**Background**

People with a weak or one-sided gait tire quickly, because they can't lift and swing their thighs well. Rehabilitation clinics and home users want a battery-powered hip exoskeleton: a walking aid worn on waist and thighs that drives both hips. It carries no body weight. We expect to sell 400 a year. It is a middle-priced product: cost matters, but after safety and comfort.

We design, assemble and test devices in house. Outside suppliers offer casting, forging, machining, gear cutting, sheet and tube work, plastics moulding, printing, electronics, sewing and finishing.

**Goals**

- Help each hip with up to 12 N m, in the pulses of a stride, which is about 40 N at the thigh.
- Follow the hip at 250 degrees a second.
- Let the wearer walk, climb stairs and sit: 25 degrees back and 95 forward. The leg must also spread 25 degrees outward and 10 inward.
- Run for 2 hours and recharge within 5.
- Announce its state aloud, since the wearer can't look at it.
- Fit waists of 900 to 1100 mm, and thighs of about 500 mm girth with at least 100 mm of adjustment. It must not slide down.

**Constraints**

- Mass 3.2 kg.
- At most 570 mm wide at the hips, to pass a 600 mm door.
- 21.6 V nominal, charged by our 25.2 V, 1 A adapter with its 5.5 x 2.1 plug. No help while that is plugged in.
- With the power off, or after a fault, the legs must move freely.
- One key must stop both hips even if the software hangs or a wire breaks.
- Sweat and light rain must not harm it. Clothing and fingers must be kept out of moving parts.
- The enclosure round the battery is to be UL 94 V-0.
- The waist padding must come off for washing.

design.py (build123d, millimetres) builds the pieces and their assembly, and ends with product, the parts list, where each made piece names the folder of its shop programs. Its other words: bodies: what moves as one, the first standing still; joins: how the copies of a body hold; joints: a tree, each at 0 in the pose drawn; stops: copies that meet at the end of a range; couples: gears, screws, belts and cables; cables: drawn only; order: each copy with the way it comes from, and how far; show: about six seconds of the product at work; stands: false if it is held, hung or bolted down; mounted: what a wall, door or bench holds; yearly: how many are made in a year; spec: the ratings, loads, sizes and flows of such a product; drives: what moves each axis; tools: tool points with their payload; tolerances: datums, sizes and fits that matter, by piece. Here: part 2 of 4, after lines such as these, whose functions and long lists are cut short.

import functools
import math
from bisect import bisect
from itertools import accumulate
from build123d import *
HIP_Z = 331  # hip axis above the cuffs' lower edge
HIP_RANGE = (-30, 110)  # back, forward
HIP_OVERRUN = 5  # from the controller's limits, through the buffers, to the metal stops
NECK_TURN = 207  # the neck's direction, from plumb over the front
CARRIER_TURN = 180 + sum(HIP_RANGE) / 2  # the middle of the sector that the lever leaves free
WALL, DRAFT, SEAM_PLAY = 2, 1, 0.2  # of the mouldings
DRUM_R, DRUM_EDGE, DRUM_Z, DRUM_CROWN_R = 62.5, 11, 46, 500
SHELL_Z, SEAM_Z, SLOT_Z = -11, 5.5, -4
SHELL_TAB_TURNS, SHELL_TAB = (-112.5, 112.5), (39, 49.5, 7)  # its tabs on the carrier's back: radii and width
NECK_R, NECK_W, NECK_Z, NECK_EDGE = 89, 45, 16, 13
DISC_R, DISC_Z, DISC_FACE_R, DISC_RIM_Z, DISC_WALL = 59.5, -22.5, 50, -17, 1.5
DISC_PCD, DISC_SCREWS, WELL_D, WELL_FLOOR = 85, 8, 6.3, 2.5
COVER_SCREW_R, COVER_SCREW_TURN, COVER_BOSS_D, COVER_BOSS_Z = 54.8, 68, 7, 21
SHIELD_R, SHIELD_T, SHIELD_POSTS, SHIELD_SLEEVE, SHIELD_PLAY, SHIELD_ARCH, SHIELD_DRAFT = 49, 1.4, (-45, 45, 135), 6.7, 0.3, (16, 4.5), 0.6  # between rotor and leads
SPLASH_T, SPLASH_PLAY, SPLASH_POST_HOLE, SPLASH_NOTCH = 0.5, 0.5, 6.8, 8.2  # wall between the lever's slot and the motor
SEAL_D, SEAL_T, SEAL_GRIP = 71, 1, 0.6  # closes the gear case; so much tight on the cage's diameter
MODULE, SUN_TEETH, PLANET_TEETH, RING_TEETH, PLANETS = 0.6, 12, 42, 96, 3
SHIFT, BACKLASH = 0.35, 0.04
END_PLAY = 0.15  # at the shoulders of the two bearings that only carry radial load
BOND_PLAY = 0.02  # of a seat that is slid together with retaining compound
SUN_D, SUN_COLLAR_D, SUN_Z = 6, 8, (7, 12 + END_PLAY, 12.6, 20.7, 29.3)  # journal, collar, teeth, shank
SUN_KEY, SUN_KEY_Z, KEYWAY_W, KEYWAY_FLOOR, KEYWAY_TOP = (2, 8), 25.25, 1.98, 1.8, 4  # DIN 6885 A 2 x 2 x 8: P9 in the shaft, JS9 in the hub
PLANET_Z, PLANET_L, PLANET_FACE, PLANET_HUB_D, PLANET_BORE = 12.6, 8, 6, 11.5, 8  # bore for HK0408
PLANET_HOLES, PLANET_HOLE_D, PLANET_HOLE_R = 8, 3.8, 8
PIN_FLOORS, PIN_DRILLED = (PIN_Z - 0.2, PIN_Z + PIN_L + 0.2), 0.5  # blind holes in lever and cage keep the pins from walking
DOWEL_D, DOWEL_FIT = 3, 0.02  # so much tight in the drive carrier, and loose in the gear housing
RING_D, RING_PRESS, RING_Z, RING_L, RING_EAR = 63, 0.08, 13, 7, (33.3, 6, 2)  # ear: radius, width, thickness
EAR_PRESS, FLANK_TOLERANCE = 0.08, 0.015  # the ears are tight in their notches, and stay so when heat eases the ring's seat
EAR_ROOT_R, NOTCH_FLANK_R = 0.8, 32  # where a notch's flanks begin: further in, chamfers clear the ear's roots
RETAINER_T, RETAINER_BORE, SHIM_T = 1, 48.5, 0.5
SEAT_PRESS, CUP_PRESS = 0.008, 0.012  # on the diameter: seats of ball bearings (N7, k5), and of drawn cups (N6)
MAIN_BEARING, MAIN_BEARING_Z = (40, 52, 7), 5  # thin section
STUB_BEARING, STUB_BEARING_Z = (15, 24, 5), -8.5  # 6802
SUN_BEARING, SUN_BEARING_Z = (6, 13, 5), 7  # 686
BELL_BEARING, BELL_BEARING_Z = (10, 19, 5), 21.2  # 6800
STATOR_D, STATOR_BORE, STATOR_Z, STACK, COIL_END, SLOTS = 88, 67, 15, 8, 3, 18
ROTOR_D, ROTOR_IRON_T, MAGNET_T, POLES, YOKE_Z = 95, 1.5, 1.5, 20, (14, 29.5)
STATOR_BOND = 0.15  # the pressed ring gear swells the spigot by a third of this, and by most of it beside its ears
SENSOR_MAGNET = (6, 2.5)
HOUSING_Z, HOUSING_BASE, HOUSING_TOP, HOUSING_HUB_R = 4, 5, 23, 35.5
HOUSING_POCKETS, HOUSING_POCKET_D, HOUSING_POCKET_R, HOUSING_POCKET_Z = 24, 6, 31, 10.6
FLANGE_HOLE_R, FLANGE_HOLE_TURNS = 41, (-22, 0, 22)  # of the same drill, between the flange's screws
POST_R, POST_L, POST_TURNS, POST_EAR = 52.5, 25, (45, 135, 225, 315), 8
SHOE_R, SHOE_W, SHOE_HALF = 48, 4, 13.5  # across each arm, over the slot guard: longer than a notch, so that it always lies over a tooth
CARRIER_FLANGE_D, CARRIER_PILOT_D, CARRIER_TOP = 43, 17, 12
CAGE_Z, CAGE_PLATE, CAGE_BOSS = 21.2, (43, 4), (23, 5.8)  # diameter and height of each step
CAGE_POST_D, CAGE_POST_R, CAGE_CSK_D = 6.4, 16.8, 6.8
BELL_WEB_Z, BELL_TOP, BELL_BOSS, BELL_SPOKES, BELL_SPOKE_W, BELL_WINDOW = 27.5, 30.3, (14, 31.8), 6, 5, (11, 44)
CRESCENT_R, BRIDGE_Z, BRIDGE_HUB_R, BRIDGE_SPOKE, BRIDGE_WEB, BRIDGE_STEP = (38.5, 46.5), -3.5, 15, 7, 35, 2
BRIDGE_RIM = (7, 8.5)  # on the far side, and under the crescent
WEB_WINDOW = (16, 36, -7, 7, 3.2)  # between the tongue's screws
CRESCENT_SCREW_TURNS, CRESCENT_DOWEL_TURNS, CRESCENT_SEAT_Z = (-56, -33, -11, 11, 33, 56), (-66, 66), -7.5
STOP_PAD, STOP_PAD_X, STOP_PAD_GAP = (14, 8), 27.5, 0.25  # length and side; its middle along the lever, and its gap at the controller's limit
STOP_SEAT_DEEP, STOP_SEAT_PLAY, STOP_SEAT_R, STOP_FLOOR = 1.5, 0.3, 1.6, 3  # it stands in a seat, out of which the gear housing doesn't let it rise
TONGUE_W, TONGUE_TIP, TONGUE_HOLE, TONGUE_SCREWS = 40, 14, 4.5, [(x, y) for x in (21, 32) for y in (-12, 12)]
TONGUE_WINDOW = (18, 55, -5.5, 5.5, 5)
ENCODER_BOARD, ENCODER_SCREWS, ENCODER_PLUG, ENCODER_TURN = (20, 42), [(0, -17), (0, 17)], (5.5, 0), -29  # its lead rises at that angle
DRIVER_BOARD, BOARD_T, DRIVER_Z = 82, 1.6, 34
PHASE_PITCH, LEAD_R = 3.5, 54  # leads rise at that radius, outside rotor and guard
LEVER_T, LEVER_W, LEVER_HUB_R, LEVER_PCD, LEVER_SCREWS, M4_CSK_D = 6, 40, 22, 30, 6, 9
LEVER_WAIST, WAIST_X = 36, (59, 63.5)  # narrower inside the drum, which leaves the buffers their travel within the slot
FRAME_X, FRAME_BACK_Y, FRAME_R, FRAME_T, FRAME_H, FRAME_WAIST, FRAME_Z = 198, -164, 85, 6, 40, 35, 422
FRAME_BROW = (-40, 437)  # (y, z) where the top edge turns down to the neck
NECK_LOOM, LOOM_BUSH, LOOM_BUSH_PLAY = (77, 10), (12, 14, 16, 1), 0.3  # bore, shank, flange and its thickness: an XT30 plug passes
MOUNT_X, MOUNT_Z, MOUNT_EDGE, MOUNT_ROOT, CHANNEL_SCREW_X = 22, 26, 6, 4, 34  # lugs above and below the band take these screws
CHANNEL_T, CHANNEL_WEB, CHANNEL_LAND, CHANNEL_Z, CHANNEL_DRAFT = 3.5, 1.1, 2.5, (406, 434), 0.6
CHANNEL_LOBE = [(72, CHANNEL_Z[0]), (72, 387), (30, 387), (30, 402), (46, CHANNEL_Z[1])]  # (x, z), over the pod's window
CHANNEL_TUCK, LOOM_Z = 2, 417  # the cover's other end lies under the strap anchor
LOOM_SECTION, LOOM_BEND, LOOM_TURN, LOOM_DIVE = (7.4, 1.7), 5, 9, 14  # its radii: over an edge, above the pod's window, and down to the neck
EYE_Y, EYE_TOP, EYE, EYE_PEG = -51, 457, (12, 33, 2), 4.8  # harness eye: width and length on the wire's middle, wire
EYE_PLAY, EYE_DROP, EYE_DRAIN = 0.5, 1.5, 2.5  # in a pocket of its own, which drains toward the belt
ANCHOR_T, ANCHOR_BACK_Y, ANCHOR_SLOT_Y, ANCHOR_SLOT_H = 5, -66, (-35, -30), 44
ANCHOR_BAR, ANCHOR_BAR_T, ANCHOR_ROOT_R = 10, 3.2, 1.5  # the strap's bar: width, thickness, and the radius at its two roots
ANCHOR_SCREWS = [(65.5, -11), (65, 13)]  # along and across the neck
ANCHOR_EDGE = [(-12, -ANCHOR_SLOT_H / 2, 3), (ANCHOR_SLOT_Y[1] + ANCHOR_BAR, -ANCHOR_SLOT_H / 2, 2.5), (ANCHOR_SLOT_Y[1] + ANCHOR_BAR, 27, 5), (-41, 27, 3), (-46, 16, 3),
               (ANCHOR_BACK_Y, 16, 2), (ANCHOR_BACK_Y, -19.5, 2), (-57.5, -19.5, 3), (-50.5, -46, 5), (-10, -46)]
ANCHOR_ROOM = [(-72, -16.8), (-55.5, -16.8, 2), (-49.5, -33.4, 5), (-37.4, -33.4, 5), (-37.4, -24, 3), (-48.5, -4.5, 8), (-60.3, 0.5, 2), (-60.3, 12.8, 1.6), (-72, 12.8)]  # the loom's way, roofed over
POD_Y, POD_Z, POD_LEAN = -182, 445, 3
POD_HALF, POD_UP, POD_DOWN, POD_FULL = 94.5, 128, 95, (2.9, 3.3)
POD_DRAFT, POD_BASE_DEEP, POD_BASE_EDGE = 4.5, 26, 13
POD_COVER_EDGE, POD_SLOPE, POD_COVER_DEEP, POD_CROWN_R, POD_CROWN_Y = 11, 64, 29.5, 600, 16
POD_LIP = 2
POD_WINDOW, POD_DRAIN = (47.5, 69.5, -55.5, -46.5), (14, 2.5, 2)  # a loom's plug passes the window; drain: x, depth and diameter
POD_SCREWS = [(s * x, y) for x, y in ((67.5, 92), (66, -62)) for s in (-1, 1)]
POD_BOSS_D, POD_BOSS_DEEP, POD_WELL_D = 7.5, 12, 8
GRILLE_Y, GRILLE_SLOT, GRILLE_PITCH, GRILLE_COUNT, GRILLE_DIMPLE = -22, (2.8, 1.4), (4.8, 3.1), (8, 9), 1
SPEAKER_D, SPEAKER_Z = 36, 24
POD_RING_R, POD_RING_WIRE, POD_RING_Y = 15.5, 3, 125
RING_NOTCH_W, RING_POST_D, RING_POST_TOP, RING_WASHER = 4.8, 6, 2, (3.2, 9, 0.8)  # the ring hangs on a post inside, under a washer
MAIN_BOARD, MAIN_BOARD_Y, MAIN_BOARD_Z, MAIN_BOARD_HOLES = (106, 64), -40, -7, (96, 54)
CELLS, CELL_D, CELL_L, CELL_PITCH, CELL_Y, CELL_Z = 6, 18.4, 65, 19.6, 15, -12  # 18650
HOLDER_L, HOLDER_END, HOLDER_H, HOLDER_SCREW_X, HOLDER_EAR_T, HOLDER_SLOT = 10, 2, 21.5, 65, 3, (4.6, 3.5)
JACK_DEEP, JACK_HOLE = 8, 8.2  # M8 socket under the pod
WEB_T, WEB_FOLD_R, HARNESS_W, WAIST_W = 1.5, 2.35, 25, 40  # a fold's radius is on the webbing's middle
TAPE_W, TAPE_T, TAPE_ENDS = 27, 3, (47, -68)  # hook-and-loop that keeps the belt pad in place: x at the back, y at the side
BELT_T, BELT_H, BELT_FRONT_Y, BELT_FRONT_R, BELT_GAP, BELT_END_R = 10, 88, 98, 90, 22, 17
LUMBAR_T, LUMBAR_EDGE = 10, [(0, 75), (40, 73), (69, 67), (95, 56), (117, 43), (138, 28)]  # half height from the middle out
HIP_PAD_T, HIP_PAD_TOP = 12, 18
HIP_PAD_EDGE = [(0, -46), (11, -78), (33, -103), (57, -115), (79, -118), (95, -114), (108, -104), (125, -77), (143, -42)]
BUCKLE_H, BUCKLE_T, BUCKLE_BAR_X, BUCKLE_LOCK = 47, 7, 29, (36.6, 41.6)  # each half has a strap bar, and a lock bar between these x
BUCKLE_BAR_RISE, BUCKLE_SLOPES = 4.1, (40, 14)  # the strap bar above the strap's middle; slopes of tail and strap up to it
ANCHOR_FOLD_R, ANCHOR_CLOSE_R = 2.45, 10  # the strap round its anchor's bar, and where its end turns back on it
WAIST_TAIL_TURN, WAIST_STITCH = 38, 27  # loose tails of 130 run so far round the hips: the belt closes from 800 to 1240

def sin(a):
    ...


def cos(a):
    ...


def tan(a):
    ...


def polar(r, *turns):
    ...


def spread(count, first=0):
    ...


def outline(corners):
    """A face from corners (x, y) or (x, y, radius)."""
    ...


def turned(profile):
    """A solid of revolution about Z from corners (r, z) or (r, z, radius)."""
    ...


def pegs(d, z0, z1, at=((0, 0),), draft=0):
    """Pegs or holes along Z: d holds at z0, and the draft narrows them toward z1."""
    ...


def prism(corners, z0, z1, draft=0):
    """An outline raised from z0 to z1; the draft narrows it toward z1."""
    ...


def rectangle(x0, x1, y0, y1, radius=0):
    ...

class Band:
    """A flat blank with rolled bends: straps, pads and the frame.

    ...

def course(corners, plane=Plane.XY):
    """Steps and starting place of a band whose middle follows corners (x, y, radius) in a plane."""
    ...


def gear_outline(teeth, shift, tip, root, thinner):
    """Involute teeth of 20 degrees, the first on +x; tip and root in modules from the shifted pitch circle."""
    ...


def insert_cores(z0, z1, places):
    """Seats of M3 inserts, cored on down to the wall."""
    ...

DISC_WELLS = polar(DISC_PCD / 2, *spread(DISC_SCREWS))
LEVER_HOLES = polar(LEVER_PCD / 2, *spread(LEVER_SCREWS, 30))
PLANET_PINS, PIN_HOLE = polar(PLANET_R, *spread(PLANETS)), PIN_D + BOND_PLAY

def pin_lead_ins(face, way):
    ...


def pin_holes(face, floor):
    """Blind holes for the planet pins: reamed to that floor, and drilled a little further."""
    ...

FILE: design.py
# ---------------------------------------------------------------- waist frame; its origin is on the hips' middle line, at the band's height
def beside(turn, x, y):
    """A point of a drive's plane whose +x has that direction, as (forward, up) from the frame's origin."""
    return (x * sin(turn) + y * cos(turn), HIP_Z - FRAME_Z - x * cos(turn) + y * sin(turn))


CORNER_X, CORNER_Y = FRAME_X - FRAME_R, FRAME_BACK_Y + FRAME_R  # centre of the frame's corners
TONGUE_HOLES = [beside(CARRIER_TURN, *p) for p in TONGUE_SCREWS]  # countersunk, so that the torque can't make the tongue slip
ANCHOR_HOLES, LOOM_HOLE = [beside(NECK_TURN, *p) for p in ANCHOR_SCREWS], beside(NECK_TURN, *NECK_LOOM)
POD_MOUNT = [(x, z) for x in (-MOUNT_X, MOUNT_X) for z in (-MOUNT_Z, MOUNT_Z)]
CHANNEL_SCREWS = [(x, -MOUNT_Z) for x in (CHANNEL_SCREW_X, -CHANNEL_SCREW_X)]


def frame_drop():
    """The band's end: it turns down, closes the neck, and ends in a tongue inside the inner disc."""
    tongue = lambda x, s: beside(CARRIER_TURN, x, s * TONGUE_W / 2)
    neck = lambda x, s: beside(NECK_TURN, x, s * (NECK_W / 2 - 0.5))
    with BuildSketch(mode=Mode.PRIVATE) as drop:
        add(outline([(CORNER_Y + 2, FRAME_H / 2), (FRAME_BROW[0] - 8, FRAME_H / 2, 32), (*neck(NECK_R - 1, -1), 10), (*neck(57, -1), 2), (*tongue(57, -1), 2), (*tongue(TONGUE_TIP, -1), 5),
                     (*tongue(TONGUE_TIP, 1), 5), (*tongue(64, 1), 6), (*neck(NECK_R + 2, 1), 5), (CORNER_Y + 2, -FRAME_H / 2)]))
        add(outline([(*beside(CARRIER_TURN, x, y), r) for x, y, r in rectangle(*TONGUE_WINDOW)]), mode=Mode.SUBTRACT)
        with Locations(LOOM_HOLE):
            Circle((LOOM_BUSH[1] + LOOM_BUSH_PLAY) / 2, mode=Mode.SUBTRACT)
    return drop.sketch.face()


def frame_lugs():
    """On the band's back, as (x, up); the lower ones take a channel cover's screw as well."""
    lugs, root, tip = [], FRAME_H / 2, MOUNT_Z + MOUNT_EDGE
    for x, z in POD_MOUNT:
        near, far = MOUNT_X - MOUNT_EDGE, (CHANNEL_SCREW_X if z < 0 else MOUNT_X) + MOUNT_EDGE
        corners = [(near - MOUNT_ROOT - 1, 0, 0), (near - MOUNT_ROOT - 1, root, 0), (near, root, MOUNT_ROOT), (near, tip, 5),
                   (far, tip, 5), (far, root, MOUNT_ROOT), (far + MOUNT_ROOT + 1, root, 0), (far + MOUNT_ROOT + 1, 0, 0)]
        lugs.append(outline([(math.copysign(u, x), math.copysign(v, z), r) for u, v, r in corners]))
    return lugs


@functools.cache
def frame_band():
    x, y, radius = FRAME_X - FRAME_T / 2, FRAME_BACK_Y + FRAME_T / 2, FRAME_R - FRAME_T / 2
    steps, at = course([(x, CORNER_Y + 2), (x, y, radius), (-x, y, radius), (-x, CORNER_Y + 2)])
    waisted = lambda band: [(s, -h / 2, h / 2) for s, h in [(0, FRAME_H), *[(b["s0"] + b["wide"] * t, h) for b in band.bends for t, h in ((0, FRAME_H), (0.5, FRAME_WAIST), (1, FRAME_H))], (band.length, FRAME_H)]]
    return Band(FRAME_T, steps, waisted, at)


def make_frame():
    with BuildPart() as frame:
        add(frame_band().solid())
        for x in (-FRAME_X, FRAME_X - FRAME_T):
            with BuildSketch(Plane.YZ.offset(x)):
                add(frame_drop())
                with Locations(*ANCHOR_HOLES):
                    Circle(2, mode=Mode.SUBTRACT)
            extrude(amount=FRAME_T)
        for side in (-1, 1):
            with Locations(*[Plane((side * (FRAME_X - FRAME_T), y, z), z_dir=(-side, 0, 0)) for y, z in TONGUE_HOLES]):
                CounterSinkHole(TONGUE_HOLE / 2, M4_CSK_D / 2, FRAME_T + 1, 90)
        with BuildSketch(Plane.XZ.offset(-FRAME_BACK_Y)):
            add(frame_lugs())
            for d, places in ((TONGUE_HOLE, POD_MOUNT), (3, CHANNEL_SCREWS)):
                with Locations(*places):
                    Circle(d / 2, mode=Mode.SUBTRACT)
        extrude(amount=-FRAME_T)
    return frame.part


# The channel cover leaves its mould across the corner: its outlines are drawn on a plane square to that, with z toward the band.
CHANNEL_AT = Plane((CORNER_X, CORNER_Y, 0), x_dir=(-1, -1, 0), z_dir=(1, -1, 0)).location * Rot(0, 0, 180)
CHANNEL_ROOM = CHANNEL_T - CHANNEL_WEB  # so deep under the strap anchor too
CHANNEL_HOLE_AT = Plane((CHANNEL_SCREW_X, FRAME_BACK_Y + FRAME_T + CHANNEL_T, -MOUNT_Z), x_dir=(1, 0, 0), z_dir=(0, 1, 0)).location
EYE_AT = Vector(FRAME_X - FRAME_T - CHANNEL_ROOM / 2, EYE_Y, EYE_TOP - EYE[1] / 2)
EYE_PEG_AT = (EYE_Y, EYE_TOP - FRAME_Z - EYE[1] + (EYE[2] + EYE_PEG) / 2 + 0.05)
EYE_FLOOR = EYE_TOP - FRAME_Z - EYE[1] - EYE[2] / 2 - EYE_DROP
EYE_DRAIN_AT = (EYE_Y, (EYE_FLOOR + EYE_PEG_AT[1] - EYE_PEG / 2) / 2)
LOOM_OFF, DIVE_TURN = CHANNEL_ROOM / 2, 270 - NECK_TURN  # the loom's middle from the band; how far it turns down to the neck
LOOM_R, DIVE_TANGENT = FRAME_R - FRAME_T - LOOM_OFF, LOOM_DIVE * tan(DIVE_TURN / 2)
DIVE_RUN = (LOOM_Z - FRAME_Z - LOOM_HOLE[1]) / sin(DIVE_TURN)
DIVE_Y = LOOM_HOLE[0] - DIVE_RUN * cos(DIVE_TURN) - DIVE_TANGENT


def inside_band(deep):
    """All that lies further than that inside the band's right corner."""
    x, y = FRAME_X - FRAME_T - deep, FRAME_BACK_Y + FRAME_T + deep
    return prism([(-100, y), (x, y, FRAME_R - FRAME_T - deep), (x, 150), (-100, 150)], -100, 100)


def across_corner(x, y, z):
    return tuple(Plane(CHANNEL_AT).to_local_coords(Vector(x, y, z - FRAME_Z)))[:2]


def channel_outline(front_y):
    lobe = [across_corner(x, FRAME_BACK_Y + FRAME_T, z) for x, z in CHANNEL_LOBE]
    return outline([*lobe, *[across_corner(FRAME_X - FRAME_T, front_y, z) for z in CHANNEL_Z[::-1]]])


def channel_room():
    """What is cut from the cover's face on the band: the loom's way, open toward the anchor, less the seat of its screw."""
    with BuildSketch() as room:
        add(channel_outline(EYE_Y))
        offset(amount=-CHANNEL_LAND, kind=Kind.INTERSECTION)
        seat = rectangle(MOUNT_X, CHANNEL_SCREW_X + MOUNT_EDGE, FRAME_Z - MOUNT_Z - 2 * MOUNT_EDGE, FRAME_Z - MOUNT_Z + 4)
        add(outline([across_corner(x, FRAME_BACK_Y + FRAME_T, z) for x, z, _ in seat]), mode=Mode.SUBTRACT)
    return CHANNEL_AT * Solid.extrude_taper(room.sketch.face(), (0, 0, FRAME_R + 1), -CHANNEL_DRAFT) - inside_band(CHANNEL_ROOM)


@functools.cache
def channel_moulding():
    with BuildPart() as cover:
        extrude(CHANNEL_AT * channel_outline(ANCHOR_BACK_Y + CHANNEL_TUCK), amount=FRAME_R, taper=-CHANNEL_DRAFT)
        add(inside_band(0), mode=Mode.INTERSECT)
        add(inside_band(CHANNEL_T), mode=Mode.SUBTRACT)
        add(channel_room(), mode=Mode.SUBTRACT)
        add(prism(rectangle(CORNER_X, FRAME_X - FRAME_T - CHANNEL_ROOM + 0.1, ANCHOR_BACK_Y - 0.5, 0), -FRAME_H, FRAME_H), mode=Mode.SUBTRACT)  # leaves two tongues
    return cover.part


@functools.cache
def make_right_channel_cover():
    with BuildPart() as cover:
        add(channel_moulding())
        with Locations(CHANNEL_HOLE_AT):
            Cylinder(1.7, 2 * CHANNEL_T + 2, mode=Mode.SUBTRACT)
    return cover.part


def make_left_channel_cover():
    with BuildPart() as cover:
        add(mirror(make_right_channel_cover(), Plane.YZ, mode=Mode.PRIVATE))
    return cover.part


def anchor_plan():
    with BuildSketch() as plan:
        add(outline(ANCHOR_EDGE))
        with Locations((0, HIP_Z - FRAME_Z)):
            Circle(DISC_R + 0.8, mode=Mode.SUBTRACT)
    return plan.sketch.face()


def anchor_slot():
    with BuildSketch() as slot:
        with Locations((sum(ANCHOR_SLOT_Y) / 2, 0)):
            SlotOverall(ANCHOR_SLOT_H, ANCHOR_SLOT_Y[1] - ANCHOR_SLOT_Y[0], rotation=90)
    return slot.sketch.face()


def anchor_rooms():
    """The loom's way; and, with a rib between them, the harness eye's pocket round the peg that it hangs on."""
    with BuildSketch() as pocket:
        with Locations((EYE_Y, EYE_FLOOR)):
            SlotOverall(EYE[1] + EYE[0], EYE[0] + EYE[2] + 2 * EYE_PLAY, rotation=90, align=(Align.MIN, Align.CENTER))
        with Locations(EYE_PEG_AT):
            Circle(EYE_PEG / 2, mode=Mode.SUBTRACT)
    return [outline(ANCHOR_ROOM), pocket.sketch.face()]


STRAP_ROOM = (ANCHOR_SLOT_H - 1, ANCHOR_T - ANCHOR_BAR_T)  # between bar and frame: height and depth


@functools.cache
def make_right_strap_anchor():
    """Ties the waist strap and the harness to the frame, on which it lies at z = 0."""
    high, deep = STRAP_ROOM
    with BuildPart() as anchor:
        extrude(anchor_plan(), amount=ANCHOR_T, dir=(0, 0, -1))
        extrude(anchor_slot(), amount=ANCHOR_T, dir=(0, 0, -1), mode=Mode.SUBTRACT)
        extrude(anchor_rooms(), amount=CHANNEL_ROOM, dir=(0, 0, -1), mode=Mode.SUBTRACT)
        with BuildSketch(Plane.YZ.offset(sum(ANCHOR_SLOT_Y) / 2)):
            RectangleRounded(high, 2 * deep, ANCHOR_ROOT_R)
        extrude(amount=2 * ANCHOR_BAR, mode=Mode.SUBTRACT)
        add(pegs(EYE_DRAIN, 0, -ANCHOR_T, [EYE_DRAIN_AT]), mode=Mode.SUBTRACT)
        with Locations(*[Plane((x, y, -ANCHOR_T), z_dir=(0, 0, -1)) for x, y in ANCHOR_HOLES]):
            CounterSinkHole(TONGUE_HOLE / 2, M4_CSK_D / 2, ANCHOR_T + 1, 90)
    return anchor.part


def make_left_strap_anchor():
    with BuildPart() as anchor:
        add(mirror(make_right_strap_anchor(), Plane.XZ, mode=Mode.PRIVATE))
    return anchor.part


# ---------------------------------------------------------------- pod
POD_SEAM = Plane.XY.rotated((-POD_LEAN, 0, 0))
RECESS_Z, RECESS_Y = POD_Y - FRAME_BACK_Y, FRAME_Z - POD_Z
POD_INSERTS = [(x, RECESS_Y + z) for x, z in POD_MOUNT]
MAIN_BOARD_SCREWS = [(s * MAIN_BOARD_HOLES[0] / 2, MAIN_BOARD_Y + t * MAIN_BOARD_HOLES[1] / 2) for s in (-1, 1) for t in (-1, 1)]
HOLDER_YS = (CELL_Y - HOLDER_END + HOLDER_L / 2, CELL_Y + CELL_L + HOLDER_END - HOLDER_L / 2)
HOLDER_SCREWS = [(s * HOLDER_SCREW_X, y) for s in (-1, 1) for y in HOLDER_YS]
JACK_AT = POD_SEAM.location * Pos(0, -POD_DOWN, 0) * Rot(90 + POD_DRAFT, 0, 0) * Pos(0, -JACK_DEEP, 0)
DRAIN_AT = JACK_AT * Pos(POD_DRAIN[0], JACK_DEEP - POD_DRAIN[1], 0)
POD_RING_AT = POD_SEAM.location * Pos(0, POD_RING_Y, -POD_RING_WIRE / 2 - 0.1)
RING_POST = (POD_RING_AT * Pos(0, (POD_RING_WIRE + RING_POST_D) / 2 + 0.2 - POD_RING_R, 0)).position


def pod_section(inset, z):
    """The pod's egg-like outline, that far inside its rim; it grows squarer toward the crown."""
    points = []
    for a in spread(48, -90):
        high, power = (POD_UP, POD_FULL[0]) if sin(a) > 0 else (POD_DOWN, POD_FULL[1])
        power += inset / (400 if sin(a) > 0 else 80)
        r = (abs(cos(a)) ** power + abs(sin(a)) ** power) ** (-1 / power)
        points.append(((POD_HALF - inset) * r * cos(a), (high - inset) * r * sin(a), z))
    return POD_SEAM * Wire([Edge.make_spline(points, periodic=True, parameters=list(range(49)))])


def pod_profile(upright, radius, lean, slope, wall, past):
    """(inset, depth) along a wall that rises with draft, turns over a round edge to that lean, and goes on straight."""
    arc = radius * math.radians(lean - POD_DRAFT)
    total, rows = past + upright + arc + slope, []
    count = round(total / 3)
    for k in range(count + 1):
        s = total * k / count - past
        a = POD_DRAFT + math.degrees(min(max(s - upright, 0), arc) / radius)
        first, last = min(s, upright), max(s - upright - arc, 0)
        rows.append((first * sin(POD_DRAFT) + radius * (cos(POD_DRAFT) - cos(a)) + last * sin(lean) + wall * cos(a),
                     first * cos(POD_DRAFT) + radius * (sin(a) - sin(POD_DRAFT)) + last * cos(lean) - wall * (sin(a) - sin(POD_DRAFT) * (s <= upright))))
    return rows


@functools.cache
def pod_cover_body(wall=0):
    with BuildPart() as body:
        add(Solid.make_loft([pod_section(*row) for row in pod_profile(1, POD_COVER_EDGE, POD_SLOPE, 48, wall, 2 * bool(wall))]))
        with Locations(POD_SEAM.location * Pos(0, POD_CROWN_Y, POD_COVER_DEEP - POD_CROWN_R) * Rot(0, 90, 180)):
            Sphere(POD_CROWN_R - wall, mode=Mode.INTERSECT)
    return body.part


@functools.cache
def pod_base_body(wall=0):
    lean = 76
    upright = (POD_BASE_DEEP - POD_BASE_EDGE * (sin(lean) - sin(POD_DRAFT))) / cos(POD_DRAFT)
    return Solid.make_loft([pod_section(inset, -deep) for inset, deep in pod_profile(upright, POD_BASE_EDGE, lean, 0, wall, (POD_LIP + 1) * bool(wall))])


def pod_lip(inset, z0, z1):
    return Solid.make_loft([pod_section(inset + z * tan(POD_DRAFT), z) for z in (z0, z1)])


def boss_end(y):
    return round(-y * tan(POD_LEAN) - POD_BOSS_DEEP, 1)


def grille():
    """Staggered rows of short slots; outside the speaker's seat they are dimples."""
    crown, slots = (POD_SEAM.location * Pos(0, POD_CROWN_Y, POD_COVER_DEEP - POD_CROWN_R)).position, []
    for row in range(GRILLE_COUNT[1]):
        count, up = GRILLE_COUNT[0] - 1 + row % 2, (row - GRILLE_COUNT[1] // 2) * GRILLE_PITCH[1]
        for x in [(k - (count - 1) / 2) * GRILLE_PITCH[0] for k in range(count)]:
            skin = crown.Z + math.sqrt(POD_CROWN_R**2 - x**2 - (GRILLE_Y + up - crown.Y) ** 2)
            deep = WALL + 0.6 if math.hypot(x, up) < SPEAKER_D / 2 - 3 else GRILLE_DIMPLE
            with BuildSketch(Plane.XY.offset(skin - deep), mode=Mode.PRIVATE) as slot:
                with Locations((x, GRILLE_Y + up)):
                    SlotOverall(*GRILLE_SLOT)
            slots.append(Solid.extrude(slot.sketch.face(), (0, 0, deep + 1)))
    return slots


@functools.cache
def make_pod_cover():
    with BuildPart() as cover:
        add(pod_cover_body())
        add(pod_cover_body(WALL), mode=Mode.SUBTRACT)
        add(pod_lip(1, -1, POD_LIP + 0.2), mode=Mode.SUBTRACT)
        with BuildPart():  # bosses for the inserts and the speaker's seat
            for x, y in POD_SCREWS:
                add(pegs(POD_BOSS_D, boss_end(y), POD_COVER_DEEP, [(x, y)], -0.6))
                add(insert_cores(boss_end(y), POD_COVER_DEEP, [(x, y)]), mode=Mode.SUBTRACT)
            add(pegs(SPEAKER_D + 2.8, SPEAKER_Z - 2.5, POD_COVER_DEEP + 3, [(0, GRILLE_Y)], -DRAFT))
            add(pegs(SPEAKER_D + 0.3, SPEAKER_Z, SPEAKER_Z - 3, [(0, GRILLE_Y)]) + pegs(SPEAKER_D - 2, SPEAKER_Z - 1, POD_COVER_DEEP + 4, [(0, GRILLE_Y)], DRAFT), mode=Mode.SUBTRACT)
            add(pod_cover_body(WALL - 0.5).fuse(POD_SEAM * prism(rectangle(-80, 80, -80, 105), -20, -1)), mode=Mode.INTERSECT)
        add(grille(), mode=Mode.SUBTRACT)
    return cover.part


def ring_notch():
    return prism(rectangle(-RING_NOTCH_W / 2, RING_NOTCH_W / 2, -6, 8), -POD_RING_WIRE / 2 - 0.25, 6, -POD_DRAFT)


def ring_notches():
    """Where the hanging ring passes through the base's rim."""
    return [POD_RING_AT * Pos(s * POD_RING_R, 0, 0) * ring_notch() for s in (-1, 1)]


def lug_recess(more):
    """The outline round the frame's lugs, with that much to spare."""
    x, y = CHANNEL_SCREW_X + MOUNT_EDGE + MOUNT_ROOT + 0.5 + more, MOUNT_Z + MOUNT_EDGE + 0.5 + more
    return rectangle(-x, x, RECESS_Y - y, RECESS_Y + y, 3 + more)


def make_ring_seal():
    """Sealant that fills a notch round the ring's wire, up to the cover's stepped rim."""
    seam, skin = POD_RING_WIRE / 2 + 0.1, POD_UP - POD_RING_Y - 0.4
    with BuildPart() as seal:
        with BuildSketch(Plane.YZ):
            add(outline([(skin, -seam - 1), (skin, seam), (skin - 1.1, seam), (skin - 1.1, seam + POD_LIP + 0.2), (skin - 3, seam + POD_LIP + 0.2), (skin - 3, -seam - 1)]))
        extrude(amount=RING_NOTCH_W, both=True)
        add(ring_notch(), mode=Mode.INTERSECT)
        Cylinder(POD_RING_WIRE / 2, 10, rotation=(90, 0, 0), mode=Mode.SUBTRACT)
    return seal.part


@functools.cache
def pod_base_moulding():
    half = FRAME_H / 2 + 0.5
    with BuildPart() as base:
        add(pod_base_body())
        add(pod_lip(1.15, -1, POD_LIP))
        add(pod_base_body(WALL), mode=Mode.SUBTRACT)
        # the band lies in a recess across the front, whose walls end in a collar
        collar = [(POD_HALF - 4.7, RECESS_Y - half - WALL), (POD_HALF - 2.2, RECESS_Y, 150), (POD_HALF - 1.8, RECESS_Y + half + WALL)]
        add(prism(collar + [(-x, *rest) for x, *rest in collar[::-1]], RECESS_Z + WALL, RECESS_Z - 5.2, 2))
        with BuildPart():  # bosses and wells
            deep = -POD_BASE_DEEP - 10
            add(pegs(6, MAIN_BOARD_Z, deep, MAIN_BOARD_SCREWS, -0.5) + pegs(6, CELL_Z, deep, HOLDER_SCREWS, -0.5) + pegs(9, RECESS_Z + 9, RECESS_Z, POD_INSERTS, -DRAFT))
            for x, y in POD_SCREWS:
                add(pegs(POD_WELL_D + 3, boss_end(y), deep, [(x, y)], -DRAFT))
            add(prism(rectangle(-POD_HALF, POD_HALF, RECESS_Y - half - WALL - 0.05, RECESS_Y + half + WALL + 0.05), RECESS_Z + WALL, deep, -DRAFT))
            add(prism(lug_recess(WALL), RECESS_Z + WALL, deep, -DRAFT))
            add(pegs(2.4, MAIN_BOARD_Z, deep, MAIN_BOARD_SCREWS, 0.6) + pegs(2.4, CELL_Z, deep, HOLDER_SCREWS, 0.6), mode=Mode.SUBTRACT)
            _, y, z = RING_POST  # one rib carries the ring, the other leads its pull into the top wall
            add(pegs(RING_POST_D, z + RING_POST_TOP, deep, [(0, y)], -0.5))
            add(prism(rectangle(-0.6, 0.6, y - 8, y), z - POD_RING_WIRE / 2, deep, -0.5))
            add(prism(rectangle(-0.6, 0.6, y, POD_UP + 2), z, deep, -0.5))
            add(pegs(2.4, z + RING_POST_TOP, deep, [(0, y)], 0.6), mode=Mode.SUBTRACT)
            add(pod_base_body(WALL - 0.5), mode=Mode.INTERSECT)
        add(prism(rectangle(-POD_HALF - 9, POD_HALF + 9, RECESS_Y - half, RECESS_Y + half), RECESS_Z, RECESS_Z - 15, -2), mode=Mode.SUBTRACT)
        add([prism(lug_recess(0), RECESS_Z, RECESS_Z - 15, -2), *pegs(5, RECESS_Z, RECESS_Z + 7.3, POD_INSERTS)], mode=Mode.SUBTRACT)
        x0, x1, y0, y1 = POD_WINDOW
        add([prism(rectangle(s * x0, s * x1, y0, y1, 2), RECESS_Z, -POD_BASE_DEEP - 2) for s in (-1, 1)], mode=Mode.SUBTRACT)
        for x, y in POD_SCREWS:
            add(pegs(POD_WELL_D, boss_end(y) - 2, deep, [(x, y)], -DRAFT) + pegs(3.4, boss_end(y) - 3, boss_end(y) + 1, [(x, y)]), mode=Mode.SUBTRACT)
        add(ring_notches(), mode=Mode.SUBTRACT)
    return base.part


def make_pod_base():
    with BuildPart() as base:
        add(pod_base_moulding())
        with Locations(JACK_AT):
            Cylinder(JACK_HOLE / 2, 8, mode=Mode.SUBTRACT)
        with Locations(DRAIN_AT):
            Cylinder(POD_DRAIN[2] / 2, 8, mode=Mode.SUBTRACT)
    return base.part


# ---------------------------------------------------------------- inside a drive, where +x points to the crescent
HOUSING_SCREWS = polar(DISC_PCD / 2, *CRESCENT_SCREW_TURNS)
HOUSING_DOWELS = polar(DISC_PCD / 2, *CRESCENT_DOWEL_TURNS)
HOUSING_LIGHTENING = polar(HOUSING_POCKET_R, *spread(HOUSING_POCKETS)) + polar(FLANGE_HOLE_R, *FLANGE_HOLE_TURNS)
POSTS = polar(POST_R, *POST_TURNS)
CAGE_POSTS = polar(CAGE_POST_R, *spread(PLANETS, 60))
SHELL_TAB_HOLES = polar(DISC_PCD / 2, *SHELL_TAB_TURNS)
MAIN_SEAT, STUB_SEAT, BELL_SEAT = (bearing[1] - SEAT_PRESS for bearing in (MAIN_BEARING, STUB_BEARING, BELL_BEARING))

SUN_JOURNAL, STUB_JOURNAL = SUN_BEARING[0] + SEAT_PRESS / 2, STUB_BEARING[0] + SEAT_PRESS
# The output and rotor bearings are pressed on one ring, on the bench, and bonded on the other: they keep their clearance, and no press goes through their balls
MAIN_JOURNAL, SUN_SEAT, BELL_JOURNAL = MAIN_BEARING[0] - BOND_PLAY, SUN_BEARING[1] + BOND_PLAY, BELL_BEARING[0] - BOND_PLAY
BASE_TOP = HOUSING_Z + HOUSING_BASE
SHIELD_Z = BASE_TOP + SPLASH_T
NOTCH_Z, NOTCH_W = RING_Z + RING_L - RING_EAR[2] - 0.2, RING_EAR[1]
SPIGOT_R = (STATOR_BORE - STATOR_BOND) / 2
NOTCH_SIDE = [(NOTCH_FLANK_R - 1.5, NOTCH_W / 2 + 1.5), (NOTCH_FLANK_R, NOTCH_W / 2), (SPIGOT_R + 3, NOTCH_W / 2)]
HOUSING_OUTSIDE = [(HOUSING_HUB_R, BASE_TOP), (HOUSING_HUB_R, STATOR_Z), (SPIGOT_R, STATOR_Z), (SPIGOT_R, HOUSING_TOP - 0.4), (SPIGOT_R - 0.4, HOUSING_TOP)]
HOUSING_BORE = [(RING_D / 2 + 0.4, HOUSING_TOP), (RING_D / 2, HOUSING_TOP - 0.4), (RING_D / 2, RING_Z - RETAINER_T), (MAIN_SEAT / 2 + 0.5, RING_Z - RETAINER_T),
                (MAIN_SEAT / 2, RING_Z - RETAINER_T - 0.5), (MAIN_SEAT / 2, MAIN_BEARING_Z), (RETAINER_BORE / 2, MAIN_BEARING_Z), (RETAINER_BORE / 2, HOUSING_Z)]
LIMIT_TURN = 180 - (HIP_RANGE[1] - HIP_RANGE[0]) / 2  # the lever's direction at the controller's limit
STOP_TURN = LIMIT_TURN - HIP_OVERRUN
PAD_BACK = LEVER_WAIST / 2 + STOP_PAD_GAP + STOP_PAD[1]  # from the lever's middle line, at that limit
PAD_ENDS = [STOP_PAD_X + s * (STOP_PAD[0] / 2 + STOP_SEAT_R) for s in (-1, 1)]
STOP_PADS = [Rot(0, 0, s * LIMIT_TURN) * Pos(STOP_PAD_X, s * (STOP_PAD[1] / 2 - PAD_BACK), BRIDGE_Z - STOP_SEAT_DEEP) for s in (-1, 1)]


def housing_plan():
    with BuildSketch() as plan:
        Circle(CRESCENT_R[1])
        add(outline([(0, 0), *polar(80, -73, 0, 73)]), mode=Mode.INTERSECT)
        Circle(HOUSING_HUB_R + 0.5)
        with PolarLocations(POST_R / 2, len(POST_TURNS), POST_TURNS[0]):
            SlotCenterToCenter(POST_R, POST_EAR)
        for turn in POST_TURNS:
            SlotArc(Edge.make_circle(SHOE_R, start_angle=turn - SHOE_HALF, end_angle=turn + SHOE_HALF), SHOE_W)
        offset(amount=3.2)  # rounds the inside corners
        offset(amount=-3.2)
    return plan.sketch.face()


def make_gear_housing():
    with BuildPart() as housing:
        extrude(Pos(0, 0, HOUSING_Z) * housing_plan(), amount=HOUSING_BASE)
        add(turned([(0, BASE_TOP), *HOUSING_OUTSIDE, (0, HOUSING_TOP)]))
        add(turned([(0, HOUSING_TOP), *HOUSING_BORE, (0, HOUSING_Z)]), mode=Mode.SUBTRACT)
        with BuildSketch(Plane.XY.offset(NOTCH_Z)):  # notches for the ring gear's ears
            with PolarLocations(0, PLANETS):
                add(outline(NOTCH_SIDE + [(x, -y) for x, y in reversed(NOTCH_SIDE)]))
        extrude(amount=10, mode=Mode.SUBTRACT)
        add(pegs(3, HOUSING_Z, BASE_TOP, HOUSING_SCREWS + POSTS) + pegs(DOWEL_D + DOWEL_FIT, HOUSING_Z, BASE_TOP, HOUSING_DOWELS), mode=Mode.SUBTRACT)
        add(pegs(HOUSING_POCKET_D, HOUSING_Z, HOUSING_POCKET_Z, HOUSING_LIGHTENING), mode=Mode.SUBTRACT)
    return housing.part


def shield_arch():
    return prism(rectangle(-SHIELD_ARCH[0] / 2, SHIELD_ARCH[0] / 2, SHIELD_R - 3, SHIELD_R + 4), SHIELD_Z, SHIELD_Z + SHIELD_ARCH[1], 2)


def make_lead_shield():
    """Slides down over three standoffs and keeps the leads off the rotor; the phase leads pass through its arch."""
    posts, top, outer = polar(POST_R, *SHIELD_POSTS), DRIVER_Z - SHIELD_PLAY, SHIELD_R + SHIELD_T
    lean = (top - SHIELD_Z) * tan(SHIELD_DRAFT)
    with BuildPart() as shield:
        with BuildSketch(Plane.XZ.rotated((0, 0, SHIELD_POSTS[0]))):
            add(outline([(SHIELD_R - 1, SHIELD_Z), (outer, SHIELD_Z), (outer - lean, top), (SHIELD_R - 1, top)]))
        revolve(axis=Axis.Z, revolution_arc=SHIELD_POSTS[-1] - SHIELD_POSTS[0])
        add(pegs(SHIELD_SLEEVE + 2 * SHIELD_T, SHIELD_Z, top, posts, SHIELD_DRAFT))
        add(pegs(SHIELD_SLEEVE, SHIELD_Z, top, posts, -SHIELD_DRAFT) + pegs(2 * SHIELD_R, SHIELD_Z, top, draft=-SHIELD_DRAFT), mode=Mode.SUBTRACT)
        add(pegs(SHIELD_SLEEVE - 2.5, SHIELD_Z, top, polar(SHIELD_R, *SHIELD_POSTS), -SHIELD_DRAFT), mode=Mode.SUBTRACT)  # the sleeves are open toward the rotor
        add(shield_arch(), mode=Mode.SUBTRACT)
    return shield.part


def make_splash_wall():
    """Stuck on the gear housing's arms, it shuts the motor and its board off from the lever's slot."""
    rim = DRUM_R - WALL - SPLASH_PLAY
    with BuildPart() as wall:
        with BuildSketch():
            Circle(rim)
            Circle(HOUSING_HUB_R + 0.1, mode=Mode.SUBTRACT)
            with Locations(*POSTS):
                Circle(SPLASH_POST_HOLE / 2, mode=Mode.SUBTRACT)
            for r, turn, wide in ((COVER_SCREW_R, -COVER_SCREW_TURN, SPLASH_NOTCH), (COVER_SCREW_R, COVER_SCREW_TURN, SPLASH_NOTCH), (LEAD_R, ENCODER_TURN, SPLASH_NOTCH / 2)):
                with PolarLocations(rim, 1, turn):  # for the shell's tubes and the encoder's lead
                    SlotCenterToCenter(2 * (rim - r), wide, mode=Mode.SUBTRACT)
        extrude(amount=SPLASH_T)
    return wall.part


def make_gear_seal():
    """Bonded on the spigot and the stator's back, over the notches; its inner edge runs on the planet cage."""
    with BuildPart() as seal:
        with BuildSketch():
            Circle(SEAL_D / 2)
            Circle((CAGE_PLATE[0] - SEAL_GRIP) / 2, mode=Mode.SUBTRACT)
        extrude(amount=SEAL_T)
    return seal.part


def make_bearing_retainer():
    with BuildPart() as retainer:
        with BuildSketch():
            Circle(RING_D / 2 - 0.2)
            Circle(RETAINER_BORE / 2, mode=Mode.SUBTRACT)
        extrude(amount=RETAINER_T)
    return retainer.part


def ring_plan():
    with BuildSketch() as plan:
        Circle(RING_D / 2 - 0.1)
        with PolarLocations(RING_EAR[0] / 2, PLANETS):
            Rectangle(RING_EAR[0] + 2, NOTCH_W + EAR_PRESS)
        fillet([corner for corner in plan.vertices() if corner.center().length < RING_D / 2], EAR_ROOT_R)
    return plan.sketch.face()


def ring_teeth():
    """The hole in the ring gear: its teeth are the ring's gaps."""
    return gear_outline(RING_TEETH, -SHIFT, 1.25, 0.85, -BACKLASH)


RING_OUTSIDE = [((RING_D + RING_PRESS) / 2 - 0.4, 0), ((RING_D + RING_PRESS) / 2, 0.4), ((RING_D + RING_PRESS) / 2, RING_L - RING_EAR[2] - 1.1),
                (RING_D / 2 - 0.1, RING_L - RING_EAR[2] - 1.1), (RING_D / 2 - 0.1, RING_L - RING_EAR[2]), (RING_EAR[0], RING_L - RING_EAR[2]), (RING_EAR[0], RING_L)]


def make_ring_gear():
    with BuildPart() as ring:
        add(turned([(0, 0), *RING_OUTSIDE, (0, RING_L)]))
        with BuildSketch(Plane.XY.offset(RING_L - RING_EAR[2])):  # of the flange three ears are left
            Circle(RING_EAR[0] + 3)
            add(ring_plan(), mode=Mode.SUBTRACT)
        extrude(amount=RING_EAR[2], mode=Mode.SUBTRACT)
        extrude(ring_teeth(), amount=RING_L, mode=Mode.SUBTRACT)
    return ring.part


PLANET_LIGHTENING = polar(PLANET_HOLE_R, *spread(PLANET_HOLES))


def make_planet():
    with BuildPart() as planet:
        extrude(Pos(0, 0, (PLANET_L - PLANET_FACE) / 2) * gear_outline(PLANET_TEETH, -SHIFT, 1, 1.25, BACKLASH), amount=PLANET_FACE)
        add(pegs(PLANET_HUB_D, 0, PLANET_L))
        add(pegs(PLANET_HOLE_D, 0, PLANET_L, PLANET_LIGHTENING), mode=Mode.SUBTRACT)
        r = (PLANET_BORE - CUP_PRESS) / 2
        add(turned([(0, 0), (r + 0.3, 0), (r, 0.3), (r, PLANET_L - 0.3), (r + 0.3, PLANET_L), (0, PLANET_L)]), mode=Mode.SUBTRACT)
    return planet.part


SUN_TIP_R = MODULE * (SUN_TEETH / 2 + SHIFT + 1)
SUN_SHANK = SUN_D - BOND_PLAY
SUN_PROFILE = [(SUN_JOURNAL / 2 - 0.3, SUN_Z[0]), (SUN_JOURNAL / 2, SUN_Z[0] + 0.3), (SUN_JOURNAL / 2, SUN_Z[1]), (SUN_COLLAR_D / 2, SUN_Z[1]), (SUN_COLLAR_D / 2, SUN_Z[2]), (SUN_TIP_R, SUN_Z[2]),
               (SUN_TIP_R, SUN_Z[3] - 0.5), (SUN_TIP_R - 0.5, SUN_Z[3]), (SUN_SHANK / 2, SUN_Z[3]), (SUN_SHANK / 2, SUN_Z[4] - 0.4), (SUN_SHANK / 2 - 0.4, SUN_Z[4])]
SUN_KEY_AT = Plane((KEYWAY_FLOOR, 0, SUN_KEY_Z), x_dir=(0, 0, 1), z_dir=(1, 0, 0))


def make_sun_shaft():
    with BuildPart() as sun:
        add(turned([(0, SUN_Z[0]), *SUN_PROFILE, (0, SUN_Z[4])]))
        extrude(Pos(0, 0, SUN_Z[0]) * gear_outline(SUN_TEETH, SHIFT, 1.05, 1.25, BACKLASH), amount=SUN_Z[4] - SUN_Z[0], mode=Mode.INTERSECT)
        with BuildSketch(SUN_KEY_AT):  # the keyway runs out at the shank's end
            with Locations((SUN_KEY[0], 0)):
                SlotOverall(SUN_KEY[1] + 2 * SUN_KEY[0], KEYWAY_W)
        extrude(amount=SUN_KEY[0], mode=Mode.SUBTRACT)
    return sun.part


LEVER_FACE, STUB_TOP = LEVER_T / 2, STUB_BEARING_Z + STUB_BEARING[2] + END_PLAY
CARRIER_STUB = [(STUB_JOURNAL / 2 - 0.4, STUB_BEARING_Z), (STUB_JOURNAL / 2, STUB_BEARING_Z + 0.4), (STUB_JOURNAL / 2, STUB_TOP), (CARRIER_PILOT_D / 2 - 0.315, STUB_TOP),
                (CARRIER_PILOT_D / 2 - 0.015, STUB_TOP + 0.3), (CARRIER_PILOT_D / 2 - 0.015, LEVER_FACE), (CARRIER_FLANGE_D / 2, LEVER_FACE)]
CARRIER_HUB = [(CARRIER_FLANGE_D / 2, MAIN_BEARING_Z), (MAIN_JOURNAL / 2, MAIN_BEARING_Z), (MAIN_JOURNAL / 2, CARRIER_TOP - 0.3), (MAIN_JOURNAL / 2 - 0.3, CARRIER_TOP)]
CARRIER_BORE = [(SUN_SEAT / 2 + 0.3, CARRIER_TOP), (SUN_SEAT / 2, CARRIER_TOP - 0.3), (SUN_SEAT / 2, SUN_BEARING_Z), (5, SUN_BEARING_Z), (5, 0)]
MAGNET_SEAT_D = SENSOR_MAGNET[0] + 0.1


def make_planet_carrier():
    with BuildPart() as carrier:
        add(turned([(0, STUB_BEARING_Z), *CARRIER_STUB, *CARRIER_HUB, *CARRIER_BORE, (0, 0)]))
        add(pegs(MAGNET_SEAT_D, STUB_BEARING_Z, STUB_BEARING_Z + SENSOR_MAGNET[1]), mode=Mode.SUBTRACT)
        add(pegs(4, LEVER_FACE, CARRIER_TOP, LEVER_HOLES) + pegs(3, LEVER_FACE, CARRIER_TOP, CAGE_POSTS), mode=Mode.SUBTRACT)
        add(pegs(PIN_HOLE, LEVER_FACE, CARRIER_TOP, PLANET_PINS) + pin_lead_ins(CARRIER_TOP, -1), mode=Mode.SUBTRACT)  # the pins are bonded, so the journal stays round
    return carrier.part


CAGE_TOP = CAGE_Z + CAGE_BOSS[1]
CAGE_OUTSIDE = [(CAGE_BOSS[0] / 2, CAGE_TOP), (CAGE_BOSS[0] / 2, CAGE_Z + CAGE_PLATE[1]), (CAGE_PLATE[0] / 2 - 0.5, CAGE_Z + CAGE_PLATE[1]),
                (CAGE_PLATE[0] / 2, CAGE_Z + CAGE_PLATE[1] - 0.5), (CAGE_PLATE[0] / 2, CAGE_Z)]
CAGE_BORE = [(BELL_SEAT / 2 + 0.3, CAGE_Z), (BELL_SEAT / 2, CAGE_Z + 0.3), (BELL_SEAT / 2, BELL_BEARING_Z + BELL_BEARING[2]), (8, BELL_BEARING_Z + BELL_BEARING[2]), (8, CAGE_TOP)]


def make_planet_cage():
    """Holds the pins' outer ends and the rotor's bearing; the gear seal runs on its plate's rim."""
    with BuildPart() as cage:
        add(turned(CAGE_OUTSIDE + CAGE_BORE))
        add(pegs(CAGE_POST_D, CARRIER_TOP, CAGE_Z, CAGE_POSTS))
        add(pin_holes(CAGE_Z, PIN_FLOORS[1]), mode=Mode.SUBTRACT)
        with Locations(*[(x, y, CAGE_Z + CAGE_PLATE[1]) for x, y in CAGE_POSTS]):
            CounterSinkHole(1.7, CAGE_CSK_D / 2, 15, 90)
    return cage.part


YOKE_BORE = ROTOR_D - 2 * ROTOR_IRON_T
BELL_HUB = [(BELL_JOURNAL / 2 - 0.3, BELL_BEARING_Z), (BELL_JOURNAL / 2, BELL_BEARING_Z + 0.3), (BELL_JOURNAL / 2, BELL_BEARING_Z + BELL_BEARING[2]), (6.1, BELL_BEARING_Z + BELL_BEARING[2]),
            (6.1, BELL_WEB_Z), (YOKE_BORE / 2 - 0.325, BELL_WEB_Z), (YOKE_BORE / 2 - 0.025, BELL_WEB_Z + 0.3), (YOKE_BORE / 2 - 0.025, YOKE_Z[1]), (ROTOR_D / 2, YOKE_Z[1]), (ROTOR_D / 2, BELL_TOP)]
BELL_BACK = [(BELL_BOSS[0] / 2, BELL_TOP), (BELL_BOSS[0] / 2, BELL_BOSS[1])]
BELL_BORE = [(MAGNET_SEAT_D / 2, BELL_BOSS[1]), (MAGNET_SEAT_D / 2, SUN_Z[4]), (SUN_D / 2, SUN_Z[4]), (SUN_D / 2, BELL_BEARING_Z + 0.3), (SUN_D / 2 + 0.3, BELL_BEARING_Z)]


def bell_window():
    with BuildSketch() as window:
        Circle(BELL_WINDOW[1])
        Circle(BELL_WINDOW[0], mode=Mode.SUBTRACT)
        half = 180 / BELL_SPOKES
        tip = BELL_SPOKE_W / 2 / sin(half)
        add(outline([(tip, 0), *[(tip + x, y) for x, y in polar(60, -half, half)]]), mode=Mode.INTERSECT)
        fillet(window.vertices(), 3.1)
    return window.sketch.face()


def make_rotor_bell():
    with BuildPart() as bell:
        add(turned(BELL_HUB + BELL_BACK + BELL_BORE))
        add(prism(rectangle(0, KEYWAY_TOP, -SUN_KEY[0] / 2, SUN_KEY[0] / 2), BELL_BEARING_Z, BELL_BOSS[1]), mode=Mode.SUBTRACT)
        for turn in spread(BELL_SPOKES):
            extrude(Rot(0, 0, turn) * bell_window(), amount=BELL_BOSS[1], mode=Mode.SUBTRACT)
    return bell.part


def bridge_windows():
    """The windows that go through, and the two under the buffers, which keep a floor."""
    with BuildSketch() as windows:
        Circle(CRESCENT_R[1] - BRIDGE_RIM[0])
        Rectangle(CRESCENT_R[1], 2 * CRESCENT_R[1], align=(Align.MIN, Align.CENTER), mode=Mode.SUBTRACT)
        Circle(CRESCENT_R[1] - BRIDGE_RIM[1])
        Circle(BRIDGE_HUB_R, mode=Mode.SUBTRACT)
        Rectangle(2 * CRESCENT_R[1], BRIDGE_SPOKE, mode=Mode.SUBTRACT)
        Rectangle(BRIDGE_SPOKE, 2 * CRESCENT_R[1], mode=Mode.SUBTRACT)
        Rectangle(CRESCENT_R[1], BRIDGE_WEB, align=(Align.MIN, Align.CENTER), mode=Mode.SUBTRACT)
        fillet(windows.vertices(), 3.2)
    far, near = ([face for face in windows.sketch.faces() if side * face.center().X > 0] for side in (-1, 1))
    return [*far, outline(rectangle(*WEB_WINDOW))], near


def at_limits(x0, x1, near, far, radius=0):
    """A rectangle beside the lever at each of its limits: x along the lever, near to far from its middle line toward the crescent."""
    return [Rot(0, 0, s * LIMIT_TURN) * outline(rectangle(x0, x1, -s * near, -s * far, radius)) for s in (-1, 1)]


def stop_seats():
    return at_limits(*PAD_ENDS, PAD_BACK - STOP_PAD[1] - STOP_SEAT_PLAY, PAD_BACK, STOP_SEAT_R)


def crescent_plan():
    """What stands up through the lever's plane. Each end backs a buffer, and the horn beside that is the metal stop."""
    with BuildSketch() as plan:
        Circle(CRESCENT_R[1])
        Circle(CRESCENT_R[0], mode=Mode.SUBTRACT)
        add(at_limits(PAD_ENDS[0] - STOP_SEAT_R, STOP_PAD_X + 2, PAD_BACK - 4, PAD_BACK + 9))
        add(at_limits(0, PAD_ENDS[1], 0, PAD_BACK, STOP_SEAT_R), mode=Mode.SUBTRACT)
        for s in (-1, 1):
            with Locations(Rot(0, 0, s * STOP_TURN)):
                Rectangle(60, LEVER_WAIST, align=(Align.MIN, Align.CENTER), mode=Mode.SUBTRACT)
        Rectangle(60, 120, align=(Align.MIN, Align.CENTER), mode=Mode.INTERSECT)
        fillet([v for v in plan.vertices() if abs(Vector(v).length - CRESCENT_R[0]) < 0.01], 8.2)
    return plan.sketch.faces().sort_by(SortBy.AREA)[-1]


def make_drive_carrier():
    through, blind = ([Pos(0, 0, SHELL_Z) * face for face in faces] for faces in bridge_windows())
    with BuildPart() as carrier:
        add(pegs(2 * CRESCENT_R[1], SHELL_Z, BRIDGE_Z))
        extrude(through, amount=BRIDGE_Z - SHELL_Z, mode=Mode.SUBTRACT)
        extrude(blind, amount=BRIDGE_Z - STOP_FLOOR - SHELL_Z, mode=Mode.SUBTRACT)
        add(prism(rectangle(-60, -BRIDGE_HUB_R, -60, 60), BRIDGE_Z, BRIDGE_Z - BRIDGE_STEP), mode=Mode.SUBTRACT)  # the far side only carries the inner disc
        extrude([Pos(0, 0, BRIDGE_Z) * seat for seat in stop_seats()], amount=-STOP_SEAT_DEEP, mode=Mode.SUBTRACT)
        extrude(Pos(0, 0, BRIDGE_Z) * crescent_plan(), amount=HOUSING_Z - BRIDGE_Z)
        r = STUB_SEAT / 2
        add(turned([(0, SHELL_Z), (r - 1.5, SHELL_Z), (r - 1.5, STUB_BEARING_Z), (r, STUB_BEARING_Z), (r, BRIDGE_Z - 0.3), (r + 0.3, BRIDGE_Z), (0, BRIDGE_Z)]), mode=Mode.SUBTRACT)
        add(pegs(2.5, SHELL_Z, HOUSING_Z, DISC_WELLS) + pegs(3, SHELL_Z, BRIDGE_Z + 1, DISC_WELLS), mode=Mode.SUBTRACT)
        add(pegs(DOWEL_D - DOWEL_FIT, SHELL_Z, HOUSING_Z, HOUSING_DOWELS) + pegs(4, SHELL_Z, BRIDGE_Z, TONGUE_SCREWS) + pegs(2.5, SHELL_Z, BRIDGE_Z, ENCODER_SCREWS + SHELL_TAB_HOLES), mode=Mode.SUBTRACT)
        add(pegs(3.4, SHELL_Z, HOUSING_Z, HOUSING_SCREWS) + pegs(6, SHELL_Z, CRESCENT_SEAT_Z, HOUSING_SCREWS), mode=Mode.SUBTRACT)
    return carrier.part


def bare_board(size, corner, hole, holes):
    with BuildPart() as board:
        with BuildSketch():
            RectangleRounded(*size, corner)
            with Locations(*holes):
                Circle(hole / 2, mode=Mode.SUBTRACT)
        extrude(amount=BOARD_T)
    return board.part


def make_driver_board():
    return bare_board((DRIVER_BOARD, DRIVER_BOARD), 4, 3.2, POSTS)


def make_encoder_board():
    return bare_board(ENCODER_BOARD, 3, 2.7, ENCODER_SCREWS)


# ---------------------------------------------------------------- inside the pod
CELL_XS = [(k - (CELLS - 1) / 2) * CELL_PITCH for k in range(CELLS)]
STRIP_W, STRIP_T = 8, 0.2  # nickel strip between the cells


def make_main_board():
    return bare_board(MAIN_BOARD, 4, 3.2, [(x, y - MAIN_BOARD_Y) for x, y in MAIN_BOARD_SCREWS])


def make_cell_holder():
    """One end of the pack; the cells come from +y, and its ears lie on z = 0."""
    half = CELL_XS[-1] + HOLDER_H / 2
    with BuildPart() as holder:
        with BuildSketch(Plane.XZ):
            SlotOverall(2 * half, HOLDER_H)
        extrude(amount=HOLDER_L / 2, both=True)
        add(prism(rectangle(-HOLDER_SCREW_X - 4.5, HOLDER_SCREW_X + 4.5, -HOLDER_L / 2, HOLDER_L / 2, 3), 0, HOLDER_EAR_T))
        with BuildSketch(Plane.XZ.offset(-HOLDER_L / 2)):
            with Locations(*[(x, 0) for x in CELL_XS]):
                Circle(CELL_D / 2 + 0.2)
        extrude(amount=HOLDER_L - HOLDER_END, mode=Mode.SUBTRACT)
        with BuildSketch(Plane.XZ.offset(HOLDER_L / 2)):  # the strips pass through this slot
            RectangleRounded(2 * CELL_XS[-1] + 12, STRIP_W + 1, 2)
        extrude(amount=-HOLDER_L, mode=Mode.SUBTRACT)
        with BuildSketch():  # slots, so that it can be pushed up to the cells
            with Locations(*[(s * HOLDER_SCREW_X, 0) for s in (-1, 1)]):
                SlotOverall(*HOLDER_SLOT, rotation=90)
        extrude(amount=HOLDER_EAR_T, mode=Mode.SUBTRACT)
    return holder.part


# ---------------------------------------------------------------- belt and pads; their origin is the frame's
BELT_X = FRAME_X - FRAME_T - CHANNEL_T - TAPE_T  # the belt's outer face
BELT_BACK_Y, BELT_BACK_R = FRAME_BACK_Y + FRAME_X - BELT_X, FRAME_R - FRAME_X + BELT_X


def round_waist(inward, end_x):
    """Corners of a course round the waist, that far inside the belt's outer face, from the right end of the front to the left."""
    x, front, back = BELT_X - inward, BELT_FRONT_Y - inward, BELT_BACK_Y + inward
    right = [(end_x, front), (x, front, BELT_FRONT_R - inward), (x, back, BELT_BACK_R - inward)]
    return right + [(-c[0], *c[1:]) for c in right[::-1]]


def belt_pad_band():
    steps, at = course(round_waist(BELT_T / 2, BELT_GAP / 2))
    return Band(BELT_T, steps, BELT_H, at, corners=(BELT_END_R, BELT_END_R))


def waist_strap_band():
    """From its loose tail under the buckle's lock bar, round the strap bar, free over the pad, and stitched round the anchor's bar."""
    (steep, flat), r, lap = BUCKLE_SLOPES, WEB_FOLD_R, WEB_T + 0.05
    rise, fall = (BUCKLE_BAR_RISE - lap - r + 2 * r * cos(steep)) / sin(steep), (BUCKLE_BAR_RISE - r) / sin(flat)
    tail_x, strap_x = BUCKLE_BAR_X + 2 * r * sin(steep) + rise * cos(steep), BUCKLE_BAR_X + fall * cos(flat)
    front, corner_x, bar_y = BELT_FRONT_Y + WEB_T / 2, FRAME_X - FRAME_T - lap + WEB_T / 2 - BELT_FRONT_R, ANCHOR_SLOT_Y[1] + 1.35
    close = math.degrees(math.asin((2 * ANCHOR_FOLD_R - WEB_T - 0.1) / WAIST_STITCH))
    steps = [(5, -WAIST_TAIL_TURN, BELT_FRONT_R + lap), (corner_x - tail_x, steep, r), (rise, flat - steep - 180, r), (fall, -flat, r),
             (corner_x - strap_x, 90, BELT_FRONT_R), (front - BELT_FRONT_R - bar_y, 180, ANCHOR_FOLD_R), (ANCHOR_BAR - 1, close, ANCHOR_CLOSE_R), (WAIST_STITCH,)]
    return Band(WEB_T, steps, WAIST_W, Plane((strap_x, front, 0), x_dir=(1, 0, 0), z_dir=(0, -1, 0)), base=4)


def lumbar_pad_band():
    radius, wing = BELT_BACK_R - BELT_T - LUMBAR_T / 2, 14
    steps = [(10, wing, radius), (2 * CORNER_X, wing, radius), (10,)]
    edges = lambda band: [(band.length / 2 + side * s, -h, h) for side in (-1, 1) for s, h in LUMBAR_EDGE[::side] if side > 0 or s]
    return Band(LUMBAR_T, steps, edges, Plane((CORNER_X, BELT_BACK_Y + BELT_T + LUMBAR_T / 2, 0), x_dir=(-1, 0, 0), z_dir=(0, 1, 0)), base=1)


def hip_pad_band():
    inward = BELT_T + HIP_PAD_T / 2
    at = Plane((BELT_X - inward, CORNER_Y - 8, 0), x_dir=(0, 1, 0), z_dir=(1, 0, 0))
    return Band(HIP_PAD_T, [(63, -66, 60), (10,)], [(s, low, HIP_PAD_TOP) for s, low in HIP_PAD_EDGE], at)


def banded(band, mirrored=False):
    with BuildPart() as piece:
        add(band.solid().mirror(Plane.YZ) if mirrored else band.solid())
    return piece.part
